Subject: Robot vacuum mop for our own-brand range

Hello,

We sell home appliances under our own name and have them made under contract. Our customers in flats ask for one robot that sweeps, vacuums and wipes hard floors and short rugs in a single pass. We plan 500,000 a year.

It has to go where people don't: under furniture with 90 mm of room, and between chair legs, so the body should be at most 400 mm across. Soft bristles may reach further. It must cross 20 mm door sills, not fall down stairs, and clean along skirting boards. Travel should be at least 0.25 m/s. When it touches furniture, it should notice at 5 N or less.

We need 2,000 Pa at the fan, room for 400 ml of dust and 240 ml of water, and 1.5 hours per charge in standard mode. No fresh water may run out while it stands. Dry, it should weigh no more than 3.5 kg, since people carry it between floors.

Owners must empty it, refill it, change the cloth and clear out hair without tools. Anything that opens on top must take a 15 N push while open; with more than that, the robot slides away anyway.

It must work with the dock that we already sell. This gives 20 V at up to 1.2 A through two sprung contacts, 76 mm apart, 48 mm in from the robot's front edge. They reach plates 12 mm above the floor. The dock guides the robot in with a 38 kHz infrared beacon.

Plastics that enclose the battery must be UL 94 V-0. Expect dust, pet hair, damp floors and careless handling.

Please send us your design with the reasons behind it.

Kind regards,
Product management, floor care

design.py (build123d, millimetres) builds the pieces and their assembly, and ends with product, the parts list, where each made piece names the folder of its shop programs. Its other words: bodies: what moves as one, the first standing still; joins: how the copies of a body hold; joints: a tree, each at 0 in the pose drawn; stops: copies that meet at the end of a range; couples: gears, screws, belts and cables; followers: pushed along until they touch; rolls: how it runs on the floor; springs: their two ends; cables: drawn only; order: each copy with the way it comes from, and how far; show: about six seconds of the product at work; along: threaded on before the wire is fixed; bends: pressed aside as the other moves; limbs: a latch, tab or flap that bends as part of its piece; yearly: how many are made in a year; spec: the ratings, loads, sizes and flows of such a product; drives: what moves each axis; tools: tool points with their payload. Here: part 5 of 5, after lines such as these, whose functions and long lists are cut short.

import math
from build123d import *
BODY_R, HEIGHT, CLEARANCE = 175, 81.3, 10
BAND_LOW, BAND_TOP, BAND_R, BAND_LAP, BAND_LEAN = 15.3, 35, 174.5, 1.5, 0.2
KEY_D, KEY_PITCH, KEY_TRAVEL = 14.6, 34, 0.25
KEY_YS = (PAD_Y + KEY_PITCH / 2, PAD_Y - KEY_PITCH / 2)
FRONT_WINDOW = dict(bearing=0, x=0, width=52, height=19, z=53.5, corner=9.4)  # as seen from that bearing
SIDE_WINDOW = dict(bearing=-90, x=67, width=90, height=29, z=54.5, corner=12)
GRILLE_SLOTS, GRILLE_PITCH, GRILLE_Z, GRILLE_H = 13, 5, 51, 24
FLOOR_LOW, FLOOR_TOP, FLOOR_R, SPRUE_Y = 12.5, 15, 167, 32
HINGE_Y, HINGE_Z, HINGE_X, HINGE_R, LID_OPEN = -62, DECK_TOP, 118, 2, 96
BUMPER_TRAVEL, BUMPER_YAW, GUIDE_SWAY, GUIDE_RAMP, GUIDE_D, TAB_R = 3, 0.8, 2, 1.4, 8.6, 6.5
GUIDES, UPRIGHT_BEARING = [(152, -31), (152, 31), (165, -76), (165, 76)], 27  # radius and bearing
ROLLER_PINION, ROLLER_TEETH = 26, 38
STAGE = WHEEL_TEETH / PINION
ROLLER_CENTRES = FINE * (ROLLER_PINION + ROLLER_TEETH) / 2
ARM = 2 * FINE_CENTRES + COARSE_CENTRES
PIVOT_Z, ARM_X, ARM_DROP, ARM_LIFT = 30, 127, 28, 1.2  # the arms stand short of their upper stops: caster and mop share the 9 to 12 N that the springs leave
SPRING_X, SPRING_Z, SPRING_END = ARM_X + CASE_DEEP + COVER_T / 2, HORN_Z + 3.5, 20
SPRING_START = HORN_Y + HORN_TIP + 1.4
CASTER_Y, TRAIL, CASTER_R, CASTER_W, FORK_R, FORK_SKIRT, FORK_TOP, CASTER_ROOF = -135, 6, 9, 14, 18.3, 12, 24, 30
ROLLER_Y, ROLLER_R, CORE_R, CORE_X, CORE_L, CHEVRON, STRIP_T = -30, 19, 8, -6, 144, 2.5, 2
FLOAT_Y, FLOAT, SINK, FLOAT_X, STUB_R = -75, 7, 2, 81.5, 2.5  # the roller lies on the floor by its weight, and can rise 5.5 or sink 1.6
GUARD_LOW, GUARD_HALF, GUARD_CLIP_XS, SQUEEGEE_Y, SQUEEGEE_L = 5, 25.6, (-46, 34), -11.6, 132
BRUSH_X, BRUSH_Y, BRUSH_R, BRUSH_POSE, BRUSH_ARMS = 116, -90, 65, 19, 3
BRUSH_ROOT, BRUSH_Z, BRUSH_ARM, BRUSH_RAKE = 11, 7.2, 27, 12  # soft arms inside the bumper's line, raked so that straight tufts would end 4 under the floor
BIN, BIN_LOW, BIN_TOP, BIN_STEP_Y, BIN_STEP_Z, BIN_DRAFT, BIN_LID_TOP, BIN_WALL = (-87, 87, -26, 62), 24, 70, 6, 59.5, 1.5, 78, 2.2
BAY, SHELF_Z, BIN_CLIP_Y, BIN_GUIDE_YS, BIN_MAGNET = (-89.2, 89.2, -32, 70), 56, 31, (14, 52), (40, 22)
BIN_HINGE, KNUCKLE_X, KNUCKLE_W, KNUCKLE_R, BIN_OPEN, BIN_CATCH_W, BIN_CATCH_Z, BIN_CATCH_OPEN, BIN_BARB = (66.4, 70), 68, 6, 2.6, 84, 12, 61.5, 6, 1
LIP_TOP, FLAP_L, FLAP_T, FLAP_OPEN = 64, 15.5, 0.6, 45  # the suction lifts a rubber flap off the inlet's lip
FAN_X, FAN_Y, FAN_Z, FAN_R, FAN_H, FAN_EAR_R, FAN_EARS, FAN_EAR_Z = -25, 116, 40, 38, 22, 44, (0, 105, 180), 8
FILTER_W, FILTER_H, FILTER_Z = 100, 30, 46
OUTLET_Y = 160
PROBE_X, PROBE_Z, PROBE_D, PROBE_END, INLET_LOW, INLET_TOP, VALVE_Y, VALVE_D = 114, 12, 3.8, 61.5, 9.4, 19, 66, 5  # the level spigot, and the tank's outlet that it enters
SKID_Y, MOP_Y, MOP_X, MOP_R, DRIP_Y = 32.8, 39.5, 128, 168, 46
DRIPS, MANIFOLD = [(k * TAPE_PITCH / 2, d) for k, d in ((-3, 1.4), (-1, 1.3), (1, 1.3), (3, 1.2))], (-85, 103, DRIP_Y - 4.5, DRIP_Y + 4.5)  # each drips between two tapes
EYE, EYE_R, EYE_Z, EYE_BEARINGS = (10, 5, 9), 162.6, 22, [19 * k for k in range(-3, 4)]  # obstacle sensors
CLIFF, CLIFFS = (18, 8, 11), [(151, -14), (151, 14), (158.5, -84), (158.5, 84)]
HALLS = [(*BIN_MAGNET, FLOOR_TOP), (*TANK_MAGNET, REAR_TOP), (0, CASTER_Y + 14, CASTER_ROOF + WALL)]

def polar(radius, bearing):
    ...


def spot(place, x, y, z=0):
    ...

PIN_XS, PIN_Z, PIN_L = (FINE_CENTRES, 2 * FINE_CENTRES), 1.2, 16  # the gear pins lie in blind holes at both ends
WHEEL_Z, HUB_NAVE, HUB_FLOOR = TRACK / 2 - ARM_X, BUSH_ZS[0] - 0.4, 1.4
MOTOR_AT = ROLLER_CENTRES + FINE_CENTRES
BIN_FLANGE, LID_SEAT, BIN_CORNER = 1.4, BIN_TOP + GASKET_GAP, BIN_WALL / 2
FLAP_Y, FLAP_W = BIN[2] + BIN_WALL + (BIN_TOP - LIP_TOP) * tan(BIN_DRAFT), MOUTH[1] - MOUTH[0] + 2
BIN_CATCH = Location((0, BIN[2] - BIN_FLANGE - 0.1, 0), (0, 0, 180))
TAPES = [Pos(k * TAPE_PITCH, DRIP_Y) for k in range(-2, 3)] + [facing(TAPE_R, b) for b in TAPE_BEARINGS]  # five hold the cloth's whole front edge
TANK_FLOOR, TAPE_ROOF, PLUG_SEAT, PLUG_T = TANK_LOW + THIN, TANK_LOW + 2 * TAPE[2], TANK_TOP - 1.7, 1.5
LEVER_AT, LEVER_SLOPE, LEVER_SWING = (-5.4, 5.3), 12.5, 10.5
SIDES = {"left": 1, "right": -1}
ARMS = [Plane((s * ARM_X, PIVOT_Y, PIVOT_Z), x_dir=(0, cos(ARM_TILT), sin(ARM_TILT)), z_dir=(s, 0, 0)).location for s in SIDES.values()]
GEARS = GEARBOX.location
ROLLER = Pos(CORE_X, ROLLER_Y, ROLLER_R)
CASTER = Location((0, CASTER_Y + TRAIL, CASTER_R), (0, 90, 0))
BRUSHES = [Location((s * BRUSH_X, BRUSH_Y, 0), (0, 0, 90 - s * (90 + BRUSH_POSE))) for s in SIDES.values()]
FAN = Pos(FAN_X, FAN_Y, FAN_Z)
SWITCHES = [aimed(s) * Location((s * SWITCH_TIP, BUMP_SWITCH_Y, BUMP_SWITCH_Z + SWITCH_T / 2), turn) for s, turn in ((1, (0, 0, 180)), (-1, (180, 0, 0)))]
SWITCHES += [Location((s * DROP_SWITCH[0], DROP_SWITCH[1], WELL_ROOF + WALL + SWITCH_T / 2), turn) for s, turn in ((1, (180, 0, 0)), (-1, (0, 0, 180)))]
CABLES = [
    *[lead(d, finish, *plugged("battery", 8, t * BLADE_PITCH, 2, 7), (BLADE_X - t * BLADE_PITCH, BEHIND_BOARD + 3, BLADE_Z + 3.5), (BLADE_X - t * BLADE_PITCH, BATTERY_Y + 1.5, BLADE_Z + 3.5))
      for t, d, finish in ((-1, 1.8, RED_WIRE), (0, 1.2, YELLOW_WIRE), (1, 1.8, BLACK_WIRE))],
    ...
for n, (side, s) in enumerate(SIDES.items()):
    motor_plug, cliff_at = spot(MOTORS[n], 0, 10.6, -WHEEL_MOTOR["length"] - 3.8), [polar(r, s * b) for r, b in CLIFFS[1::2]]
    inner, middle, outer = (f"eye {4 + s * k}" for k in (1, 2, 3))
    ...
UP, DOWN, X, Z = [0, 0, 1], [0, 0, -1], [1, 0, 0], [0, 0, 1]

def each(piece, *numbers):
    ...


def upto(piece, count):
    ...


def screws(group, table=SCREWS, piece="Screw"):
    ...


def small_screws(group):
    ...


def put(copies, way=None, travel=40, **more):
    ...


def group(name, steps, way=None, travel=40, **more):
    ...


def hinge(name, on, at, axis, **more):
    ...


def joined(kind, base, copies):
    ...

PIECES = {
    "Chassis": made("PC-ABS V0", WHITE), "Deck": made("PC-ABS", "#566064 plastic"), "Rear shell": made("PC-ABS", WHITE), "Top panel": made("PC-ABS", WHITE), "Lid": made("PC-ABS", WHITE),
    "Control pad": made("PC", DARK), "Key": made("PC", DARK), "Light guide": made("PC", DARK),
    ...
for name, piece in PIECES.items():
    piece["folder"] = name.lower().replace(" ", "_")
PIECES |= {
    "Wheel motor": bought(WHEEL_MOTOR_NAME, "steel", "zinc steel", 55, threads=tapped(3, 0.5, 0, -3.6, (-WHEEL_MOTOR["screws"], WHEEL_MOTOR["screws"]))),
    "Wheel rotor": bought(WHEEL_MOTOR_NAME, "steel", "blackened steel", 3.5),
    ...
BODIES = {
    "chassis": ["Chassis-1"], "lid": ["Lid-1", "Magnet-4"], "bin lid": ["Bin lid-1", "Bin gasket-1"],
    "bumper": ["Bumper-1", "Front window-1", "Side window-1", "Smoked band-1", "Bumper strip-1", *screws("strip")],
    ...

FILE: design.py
JOINTS = [
    hinge("lid", "chassis", (0, HINGE_Y, HINGE_Z), X, range=[0, LID_OPEN], holds_by="hand"),
    hinge("bin lid", "chassis", (0, *BIN_HINGE), [-1, 0, 0], range=[0, BIN_OPEN], after={"lid": LID_OPEN, "bin catch": BIN_CATCH_OPEN}, holds_by=["Bin lid-1", "Dust bin-1"]),
    {"name": "bumper", "type": "turn-slide", "on": "chassis", "moves": "bumper", "at": [0, polar(*GUIDES[1])[1], BAND_LOW], "axis": [0, 1, 0], "about": Z,
     "range": {"slide": [0, BUMPER_TRAVEL], "turn": [-BUMPER_YAW, BUMPER_YAW]}, "after": {"bumper.slide": BUMPER_TRAVEL / 2}},  # it floats in two V slots and has no pivot
    hinge("caster swivel", "chassis", (0, CASTER_Y, CASTER_ROOF), Z), hinge("caster roller", "caster swivel", CASTER.position, X),
    hinge("roller frame", "chassis", (0, FLOAT_Y, ROLLER_R), X, range=[-SINK, FLOAT], holds_by="load", lifted=True), hinge("roller", "roller frame", ROLLER.position, X),
    hinge("roller idler", "roller frame", spot(GEARS, ROLLER_CENTRES, 0, 6), X), hinge("roller rotor", "roller frame", spot(GEARS, MOTOR_AT, 0), X), hinge("fan", "chassis", FAN.position, Z),
]
STOPS = [{"joint": joint, "at": at, "between": pair} for joint, at, pair in (
    ("lid", 0, ["Lid-1", "Deck-1"]), ("lid", LID_OPEN, ["Lid-1", "Deck-1"]), ("bumper.slide", 0, ["Bumper strip-1", "Chassis-1"]), ("bumper.slide", BUMPER_TRAVEL, ["Smoked band-1", "Chassis-1"]),
    ("bin lid", BIN_OPEN, ["Bin lid-1", "Deck-1"]), ("roller frame", -SINK, ["Roller frame-1", "Chassis-1"]), ("roller frame", FLOAT, ["Roller frame-1", "Deck-1"]))]
LIMBS = [{"name": "bin catch", "of": "Bin lid-1", "box": [[-BIN_CATCH_W, BAY[2], BIN_CATCH_Z - 3], [BIN_CATCH_W, BIN[2], LID_SEAT - 0.1]], "at": list(spot(BIN_CATCH, 0, 0.6, LID_SEAT)), "axis": [-1, 0, 0], "range": [0, BIN_CATCH_OPEN]},
         {"name": "inlet flap", "of": "Inlet flap-1", "box": [[-FLAP_W, FLAP_Y + 1.5, LIP_TOP - 1], [FLAP_W, FLAP_Y + FLAP_L + 1, LIP_TOP + 1]], "at": [0, FLAP_Y + 1.5, LIP_TOP + FLAP_T / 2], "axis": X, "range": [0, FLAP_OPEN]}]
COUPLES = [{"follows": "roller idler", "drive": "roller", "ratio": -ROLLER_TEETH / ROLLER_PINION, "between": ["Roller idler-1", "Roller gear-1"]},
           {"follows": "roller rotor", "drive": "roller idler", "ratio": -STAGE, "between": ["Roller pinion-1", "Roller idler-1"]}]
DRIVES = [{"joint": "roller", "by": ["Roller motor-1", "Roller rotor-1"], "rated": 0.038, "peak": 0.09, "speed": 1300 * 6},
          {"joint": "fan", "by": ["Fan-1", "Impeller-1"], "rated": 0.009, "peak": 0.012, "speed": 18000 * 6}]
JOINS = [
    ["Dust bin-1", "Deck-1", "snap"],
    *joined("snap", "Deck-1", ["Top panel-1", *upto("Wall sensor", 2), "Dock receiver-1"]), *joined("weld", "Bumper-1", ["Front window-1", "Side window-1", "Smoked band-1"]),
    *joined("snap", "Chassis-1", [*upto("Obstacle sensor", len(EYE_BEARINGS)), *upto("Cliff sensor", len(CLIFFS)), "Tank-1", "Caster stem-1"]), ["Suction hose-1", "Chassis-1", "press"],
    *joined("stake", "Chassis-1", upto("Charging plate", 2)),  # their tabs are folded over
    ["Manifold-1", "Chassis-1", "weld"], *joined("press", "Chassis-1", each("Outlet valve", *range(2, 2 + len(DRIPS)))), *joined("glue", "Chassis-1", ["Battery pad-1", "Duct gasket-1", *upto("Hall sensor", len(HALLS))]),
    ["Duct boot-1", "Deck-1", "press"], *joined("glue", "Deck-1", ["Speaker gasket-1", "Camera gasket-1", "Magnet-3"]), ["Magnet-4", "Lid-1", "glue"], *joined("solder", "Main board-1", upto("Key switch", 2)),
    ["Caster pin-1", "Caster fork-1", "snap"], ["Caster magnet-1", "Caster roller-1", "glue"],
    *joined("press", "Roller gear case-1", ["Bush-5", "Idler pin-1"]), ["Roller pinion-1", "Roller rotor-1", "press"], ["Roller gear-1", "Roller shaft-1", "press"],
    *joined("weld", "Roller core-1", ["Drive end-1", "Idle end-1"]), *joined("glue", "Roller core-1", [*upto("Roller blade", 2), *upto("Bristle strip", 2)]),
    ["Roller guard-1", "Roller frame-1", "snap"], ["Squeegee-1", "Roller guard-1", "press"],
    *joined("glue", "Dust bin-1", upto("Hinge pin", 2)), ["Bin gasket-1", "Bin lid-1", "glue"], ["Filter band-1", "Filter-1", "glue"], ["Filter band-1", "Dust bin-1", "press"],
    *joined("glue", "Dust bin-1", ["Magnet-1", "Mouth seal-1", "Inlet flap-1"]), ["Filter sponge-1", "Filter-1", "press"],
    *joined("glue", "Fan duct-1", ["Filter seal-1", "Inlet seal-1"]), ["Exhaust foam-1", "Fan-1", "glue"], *joined("press", "Fan-1", upto("Fan mount", len(FAN_EARS))),
    ["Tank top-1", "Tank-1", "weld"], ["Tank plug-1", "Tank top-1", "press"], *joined("glue", "Tank top-1", ["Magnet-2", "Vent patch-1"]), *joined("press", "Tank outlet-1", ["Tank-1", "Outlet valve-1"]),
    *joined("glue", "Tank-1", upto("Hook tape", len(TAPES))), *joined("sew", "Mop pad-1", upto("Loop tape", len(TAPES))),
    *joined("press", "Pump-1", ["Suction hose-1", "Feed hose-1"]), ["Feed hose-1", "Manifold-1", "press"],
]
SPRINGS, FOLLOWERS, WHEEL_STEPS, BRUSH_STEPS = [], [], [], []
for n, (side, s) in enumerate(SIDES.items(), 1):
    arm, out, inward = ARMS[n - 1], [s, 0, 0], [-s, 0, 0]
    case, cover, housing = f"Gear case-{n}", f"{side.title()} gear cover-1", f"{side.title()} wheel housing-1"
    pins, bushes, motor_screws = (each(piece, 2 * n - 1, 2 * n) for piece in ("Gear pin", "Bush", "Wheel motor screw"))
    tufts = each("Tuft", *range((n - 1) * BRUSH_ARMS + 1, n * BRUSH_ARMS + 1))
    BODIES |= {f"{side} arm": [case, cover, f"Wheel motor-{n}", *pins, *bushes, *motor_screws, *small_screws(side)],
               f"{side} wheel": [f"Wheel hub-{n}", f"Tyre-{n}", f"Axle-{n}", f"Axle gear-{n}"], f"{side} second gear": [f"Second gear-{n}"], f"{side} first gear": [f"First gear-{n}"],
               f"{side} rotor": [f"Wheel rotor-{n}", f"Wheel pinion-{n}"], f"{side} brush": [f"Brush hub-{n}", f"Side brush-{n}", f"Brush output-{n}", *tufts],
               f"{side} bump lever": [f"Switch lever-{n}"], f"{side} drop lever": [f"Switch lever-{n + 2}"], f"key {n}": [f"Key-{n}", f"Key plunger-{n}"]}
    JOINTS += [hinge(f"{side} arm", "chassis", arm.position, [-1, 0, 0], range=[-ARM_LIFT, ARM_DROP], lifted=True),
               *[hinge(f"{side} {name}", f"{side} arm", spot(arm, x, 0, z), X) for name, x, z in (("wheel", ARM, WHEEL_Z), ("second gear", PIN_XS[1], 10), ("first gear", PIN_XS[0], 6), ("rotor", 0, 0))],
               hinge(f"{side} brush", "chassis", (s * BRUSH_X, BRUSH_Y, FLOOR_TOP), [0, 0, -s]),
               *[hinge(f"{side} {name} lever", "chassis", spot(place, *LEVER_AT), -Plane(place).z_dir, range=[0, LEVER_SWING]) for name, place in (("bump", SWITCHES[n - 1]), ("drop", SWITCHES[n + 1]))],
               {"name": f"key {n}", "type": "slide", "on": "chassis", "moves": f"key {n}", "at": [0, KEY_YS[n - 1], HEIGHT], "axis": DOWN, "range": [0, KEY_TRAVEL], "holds_by": [f"Key plunger-{n}", f"Key switch-{n}"]}]
    STOPS += [{"joint": f"{side} arm", "at": -ARM_LIFT, "between": [case, housing]}, {"joint": f"{side} arm", "at": ARM_DROP, "between": [cover, housing]},
              {"joint": f"key {n}", "at": KEY_TRAVEL, "between": [f"Key plunger-{n}", f"Key switch-{n}"]}]
    COUPLES += [{"follows": f"{side} {follows}", "drive": f"{side} {drive}", "ratio": -STAGE, "between": [f"{a}-{n}", f"{b}-{n}"]} for follows, drive, a, b in (
        ("second gear", "wheel", "Second gear", "Axle gear"), ("first gear", "second gear", "First gear", "Second gear"), ("rotor", "first gear", "Wheel pinion", "First gear"))]
    DRIVES += [{"joint": f"{side} wheel", "by": [f"Wheel motor-{n}", f"Wheel rotor-{n}"], "rated": 0.14, "peak": 0.6, "speed": 84 * 6},
               {"joint": f"{side} brush", "by": [f"Brush drive-{n}", f"Brush output-{n}"], "rated": 0.02, "peak": 0.04, "speed": 160 * 6}]
    SPRINGS += [{"copy": f"Wheel spring-{n}", "from": [f"{side} arm", [s * SPRING_X, SPRING_START, SPRING_Z]], "to": ["chassis", [s * SPRING_X, SPRING_END, SPRING_Z]]}]
    FOLLOWERS += [{"joint": f"{side} bump lever", "between": [f"Switch lever-{n}", "Smoked band-1"], "toward": -1}, {"joint": f"{side} drop lever", "between": [f"Switch lever-{n + 2}", cover], "toward": -1}]
    JOINS += [*joined("press", case, pins + bushes), [f"Wheel pinion-{n}", f"Wheel rotor-{n}", "press"], *joined("press", f"Axle-{n}", [f"Wheel hub-{n}", f"Axle gear-{n}"]), [f"Tyre-{n}", f"Wheel hub-{n}", "overmould"],
              *[[f"Side brush-{n}", insert, "overmould"] for insert in (f"Brush hub-{n}", *tufts)], [f"Key-{n}", f"Key plunger-{n}", "rests"], [f"Brush hub-{n}", f"Brush output-{n}", "snap"]]
    WHEEL_STEPS += group(f"{side} wheel arm", [
        put(case), put([bushes[1], *pins], out), put(bushes[0], inward), put([f"Wheel motor-{n}", f"Wheel rotor-{n}"], inward, 60), put(motor_screws, out), put(f"Wheel pinion-{n}", out),
        put(f"First gear-{n}", out), put(f"Second gear-{n}", out), put(f"Axle gear-{n}", out), put(f"Axle-{n}", out),
        *group(f"{side} tyre and hub", [put(f"Wheel hub-{n}"), put(f"Tyre-{n}", inward)], inward),  # the tyre is moulded onto the hub, not pushed on
        put(cover, out), put(small_screws(side), out)], UP, 80)
    WHEEL_STEPS += [put(housing, UP, 60), put([f"Lever switch-{n + 2}", f"Switch lever-{n + 2}"], UP), put(f"Wheel spring-{n}", UP),
                    put([f"Lever switch-{n}", f"Switch lever-{n}"], UP), put(each("Switch screw", n, n + 2), UP), put([f"Brush drive-{n}", f"Brush output-{n}"], UP, 60)]
    # a side brush is moulded over its hub and tufts, which aren't pushed in
    BRUSH_STEPS += group(f"{side} side brush", [put(f"Brush hub-{n}"), put(f"Side brush-{n}", DOWN), *[put(t, list(Plane(BRUSHES[n - 1] * Rot(0, 0, k * 360 / BRUSH_ARMS) * Rot(0, BRUSH_RAKE, 0)).x_dir), 20) for k, t in enumerate(tufts)]], DOWN)

ORDER = [
    put("Chassis-1"), put([*upto("Charging plate", 2), "Battery pad-1"], DOWN),
    put("Battery connector-1", UP), put(small_screws("connector"), UP),
    put(each("Outlet valve", *range(2, 2 + len(DRIPS))), UP),
    put(["Manifold-1", "Duct gasket-1", *upto("Obstacle sensor", len(EYE_BEARINGS)), *upto("Cliff sensor", len(CLIFFS)), *upto("Hall sensor", len(HALLS))], UP, 60),
    *group("caster", [put("Caster fork-1"), put("Caster stem-1", DOWN), *group("caster wheel", [put("Caster roller-1"), put("Caster magnet-1", X), put("Caster pin-1", X)], DOWN)], DOWN, 50),
    *group("roller unit", [
        put("Roller gear case-1"), put(["Bush-5", "Roller motor-1", "Roller rotor-1"], [-1, 0, 0], 60), put([*upto("Roller motor screw", 2), "Idler pin-1", "Roller pinion-1"], X), put("Felt washer-1", [-1, 0, 0]),
        put("Roller shaft-1", [-1, 0, 0]), put("Roller idler-1", X), put("Roller gear-1", X), put("Roller gear cover-1", X), put(small_screws("roller"), X),
        put("Roller frame-1", [-1, 0, 0], 60), put(screws("gear case"), X), put("Duct boot-1", UP)], UP, 80),
    put(upto("Pivot cap", 2), path=[[0, 0, 4], [0, -7, 0], [0, 0, 50]]), put(screws("pivot caps"), UP), *WHEEL_STEPS, put(screws("wheel housings") + screws("brush drives"), UP, 60),
    put("Fan duct-1", UP, 60), put(screws("duct"), UP, 60), put("Filter seal-1", [0, -1, 0], 10), put("Inlet seal-1", UP),
    *group("blower", [put(["Fan-1", "Impeller-1"]), *[put(upto(piece, len(FAN_EARS)), UP, 20) for piece in ("Fan mount", "Fan sleeve")], put("Exhaust foam-1", [0, 1, 0], 20)], UP, 60),
    *[put(upto(piece, len(FAN_EARS)), UP) for piece in ("Fan washer", "Long screw")],
    put("Pump-1", UP), put(screws("pump"), UP), put(["Suction hose-1", "Feed hose-1"], UP), put("Bumper spring-1", UP), put(screws("leaf"), UP),
    *group("board", [put("Main board-1"), *[put([f"Key switch-{n}", f"Key plunger-{n}"], UP, 20) for n in (1, 2)]], UP), put("Board cover-1", UP), put(screws("board"), UP),
    put("Camera-1", UP), put(small_screws("camera"), UP), put("Rear shell-1", UP, 70),
    *group("upper frame", [put("Deck-1"), put(["Magnet-3", "Camera gasket-1"], UP), put(["Dock receiver-1", *upto("Wall sensor", 2)], DOWN),
                           put([f"Speaker {part}-1" for part in ("basket", "cone", "gasket", "terminals")], DOWN)], UP, 70),  # the boot's flange is then drawn up through the shelf, from the open bay
    put(screws("deck"), DOWN, 70), put([*upto("Key", 2), "Light guide-1"], UP), put("Control pad-1", UP),
    *group("bin", [put("Dust bin-1"), put(["Magnet-1", "Inlet flap-1"], UP, 60), put("Mouth seal-1", DOWN, 50),
                   *group("filter", [put("Filter-1"), put("Filter band-1", [0, 1, 0], 10), put("Filter sponge-1", [0, -1, 0], 10)], path=[[0, -14, 0.37], [0, 0, 60]]),
                   *group("sealed lid", [put("Bin lid-1"), put("Bin gasket-1", DOWN)], UP), put("Hinge pin-1", X), put("Hinge pin-2", [-1, 0, 0])], UP, 70),
    *group("lid with magnet", [put("Lid-1"), put("Magnet-4", DOWN)], UP), put("Top panel-1", path=[[0, 0, 11], [0, -1, 0], [0, 0, 30]]),
    *group("front", [put("Bumper-1"), *[put(copy, [*polar(-1, w["bearing"]), 0], 20) for copy, w in (("Front window-1", FRONT_WINDOW), ("Side window-1", SIDE_WINDOW))], put("Smoked band-1", DOWN)], [0, -1, 0], 190),
    put("Bumper strip-1", DOWN), put(screws("strip"), DOWN), put("Battery-1", DOWN), put("Battery cover-1", DOWN), put(screws("battery"), DOWN),
    *group("main brush", [put("Roller core-1"), put("Roller blade-1", UP), put("Roller blade-2", DOWN), put("Bristle strip-1", [0, -1, 0]), put("Bristle strip-2", [0, 1, 0]),
                          put("Drive end-1", X), put("Idle end-1", [-1, 0, 0]), put("Roller bearing-1", [-1, 0, 0])], path=[[-4, 0, 0], [0, 0, -50]]),
    *group("guard", [put("Roller guard-1"), put("Squeegee-1", UP)], DOWN), *BRUSH_STEPS,
    *group("water tank", [put("Tank-1"), *group("outlet", [put("Tank outlet-1"), put("Outlet valve-1", DOWN)], path=[[0, 5, 0], [0, 0, 30]]), put("Tank top-1", UP), put(["Magnet-2", "Tank plug-1", "Vent patch-1"], UP),
                          *[put([f"Hook tape-{n}", f"Loop tape-{n}"], DOWN) for n in range(1, len(TAPES) + 1)], put("Mop pad-1", DOWN)], [0, 1, 0], 150),
]

product = {
    "name": "Robot vacuum mop", "yearly": 500000, "pieces": PIECES, "bodies": BODIES, "joins": JOINS, "joints": JOINTS, "stops": STOPS, "couples": COUPLES, "followers": FOLLOWERS,
    "limbs": LIMBS, "springs": SPRINGS, "drives": DRIVES, "cables": CABLES, "order": ORDER,
    "bends": [["Bumper spring-1", "Bumper-1"], ["Duct boot-1", "Roller frame-1"]],  # the boot's cuff rides with the frame, and its wall folds
    "rolls": {"along": [0, -1, 0], "wheels": [["left wheel", "Tyre-1"], ["right wheel", "Tyre-2"], ["caster roller", "Caster roller-1"]]},
    "tools": [{"on": "Dust bin-1", "at": [0, BIN_CLIP_Y, FILTER_Z], "payload_kg": 0.15}, {"on": "Tank-1", "at": [0, 100, 10], "payload_kg": 0.27}],
    "show": [{"move": {"key 2": KEY_TRAVEL}, "seconds": 0.3}, {"move": {"key 2": 0}, "seconds": 0.2},
             {"move": {"roll": 300, "left brush": 720, "right brush": 720, "roller": 1800, "fan": 3600}, "seconds": 2, "steady": True},
             {"move": {"bumper.slide": BUMPER_TRAVEL, "roller frame": FLOAT}, "seconds": 0.4},
             {"move": {"roll": 150, "caster swivel": 180, "bumper.slide": 0, "roller frame": 0, "left brush": 1080, "right brush": 1080, "roller": 2700, "fan": 5400}, "seconds": 1.2},
             {"move": {"left arm": ARM_DROP, "right arm": ARM_DROP}, "seconds": 0.5}, {"move": {"left arm": 0, "right arm": 0}, "seconds": 0.4},
             {"move": {"lid": LID_OPEN}, "seconds": 0.8}, {"move": {"lid": 0}, "seconds": 0.6}],
    "spec": {"size": [None, 2 * BODY_R, HEIGHT], "grams": 3100,
             "volts": 14.4, "watts": 35, "run_hours": 1.5,  # watts at full suction; the hours are those of the standard mode, about 22 W
             "loads": [{"joint": "lid", "newtons": 15}],  # a harder push on the open lid slides the whole robot away
             "flows": [{"of": "air", "in": [0, ROLLER_Y + 13, GUARD_LOW + 2], "out": [0, OUTLET_Y - 2, GRILLE_Z], "open": {"inlet flap": FLAP_OPEN}, "bore": 8},
                       {"of": "water", "in": [PROBE_X, VALVE_Y, TANK_FLOOR + 2], "out": [DRIPS[0][0], DRIP_Y, INLET_LOW + 0.5], "bore": 1}]},
}
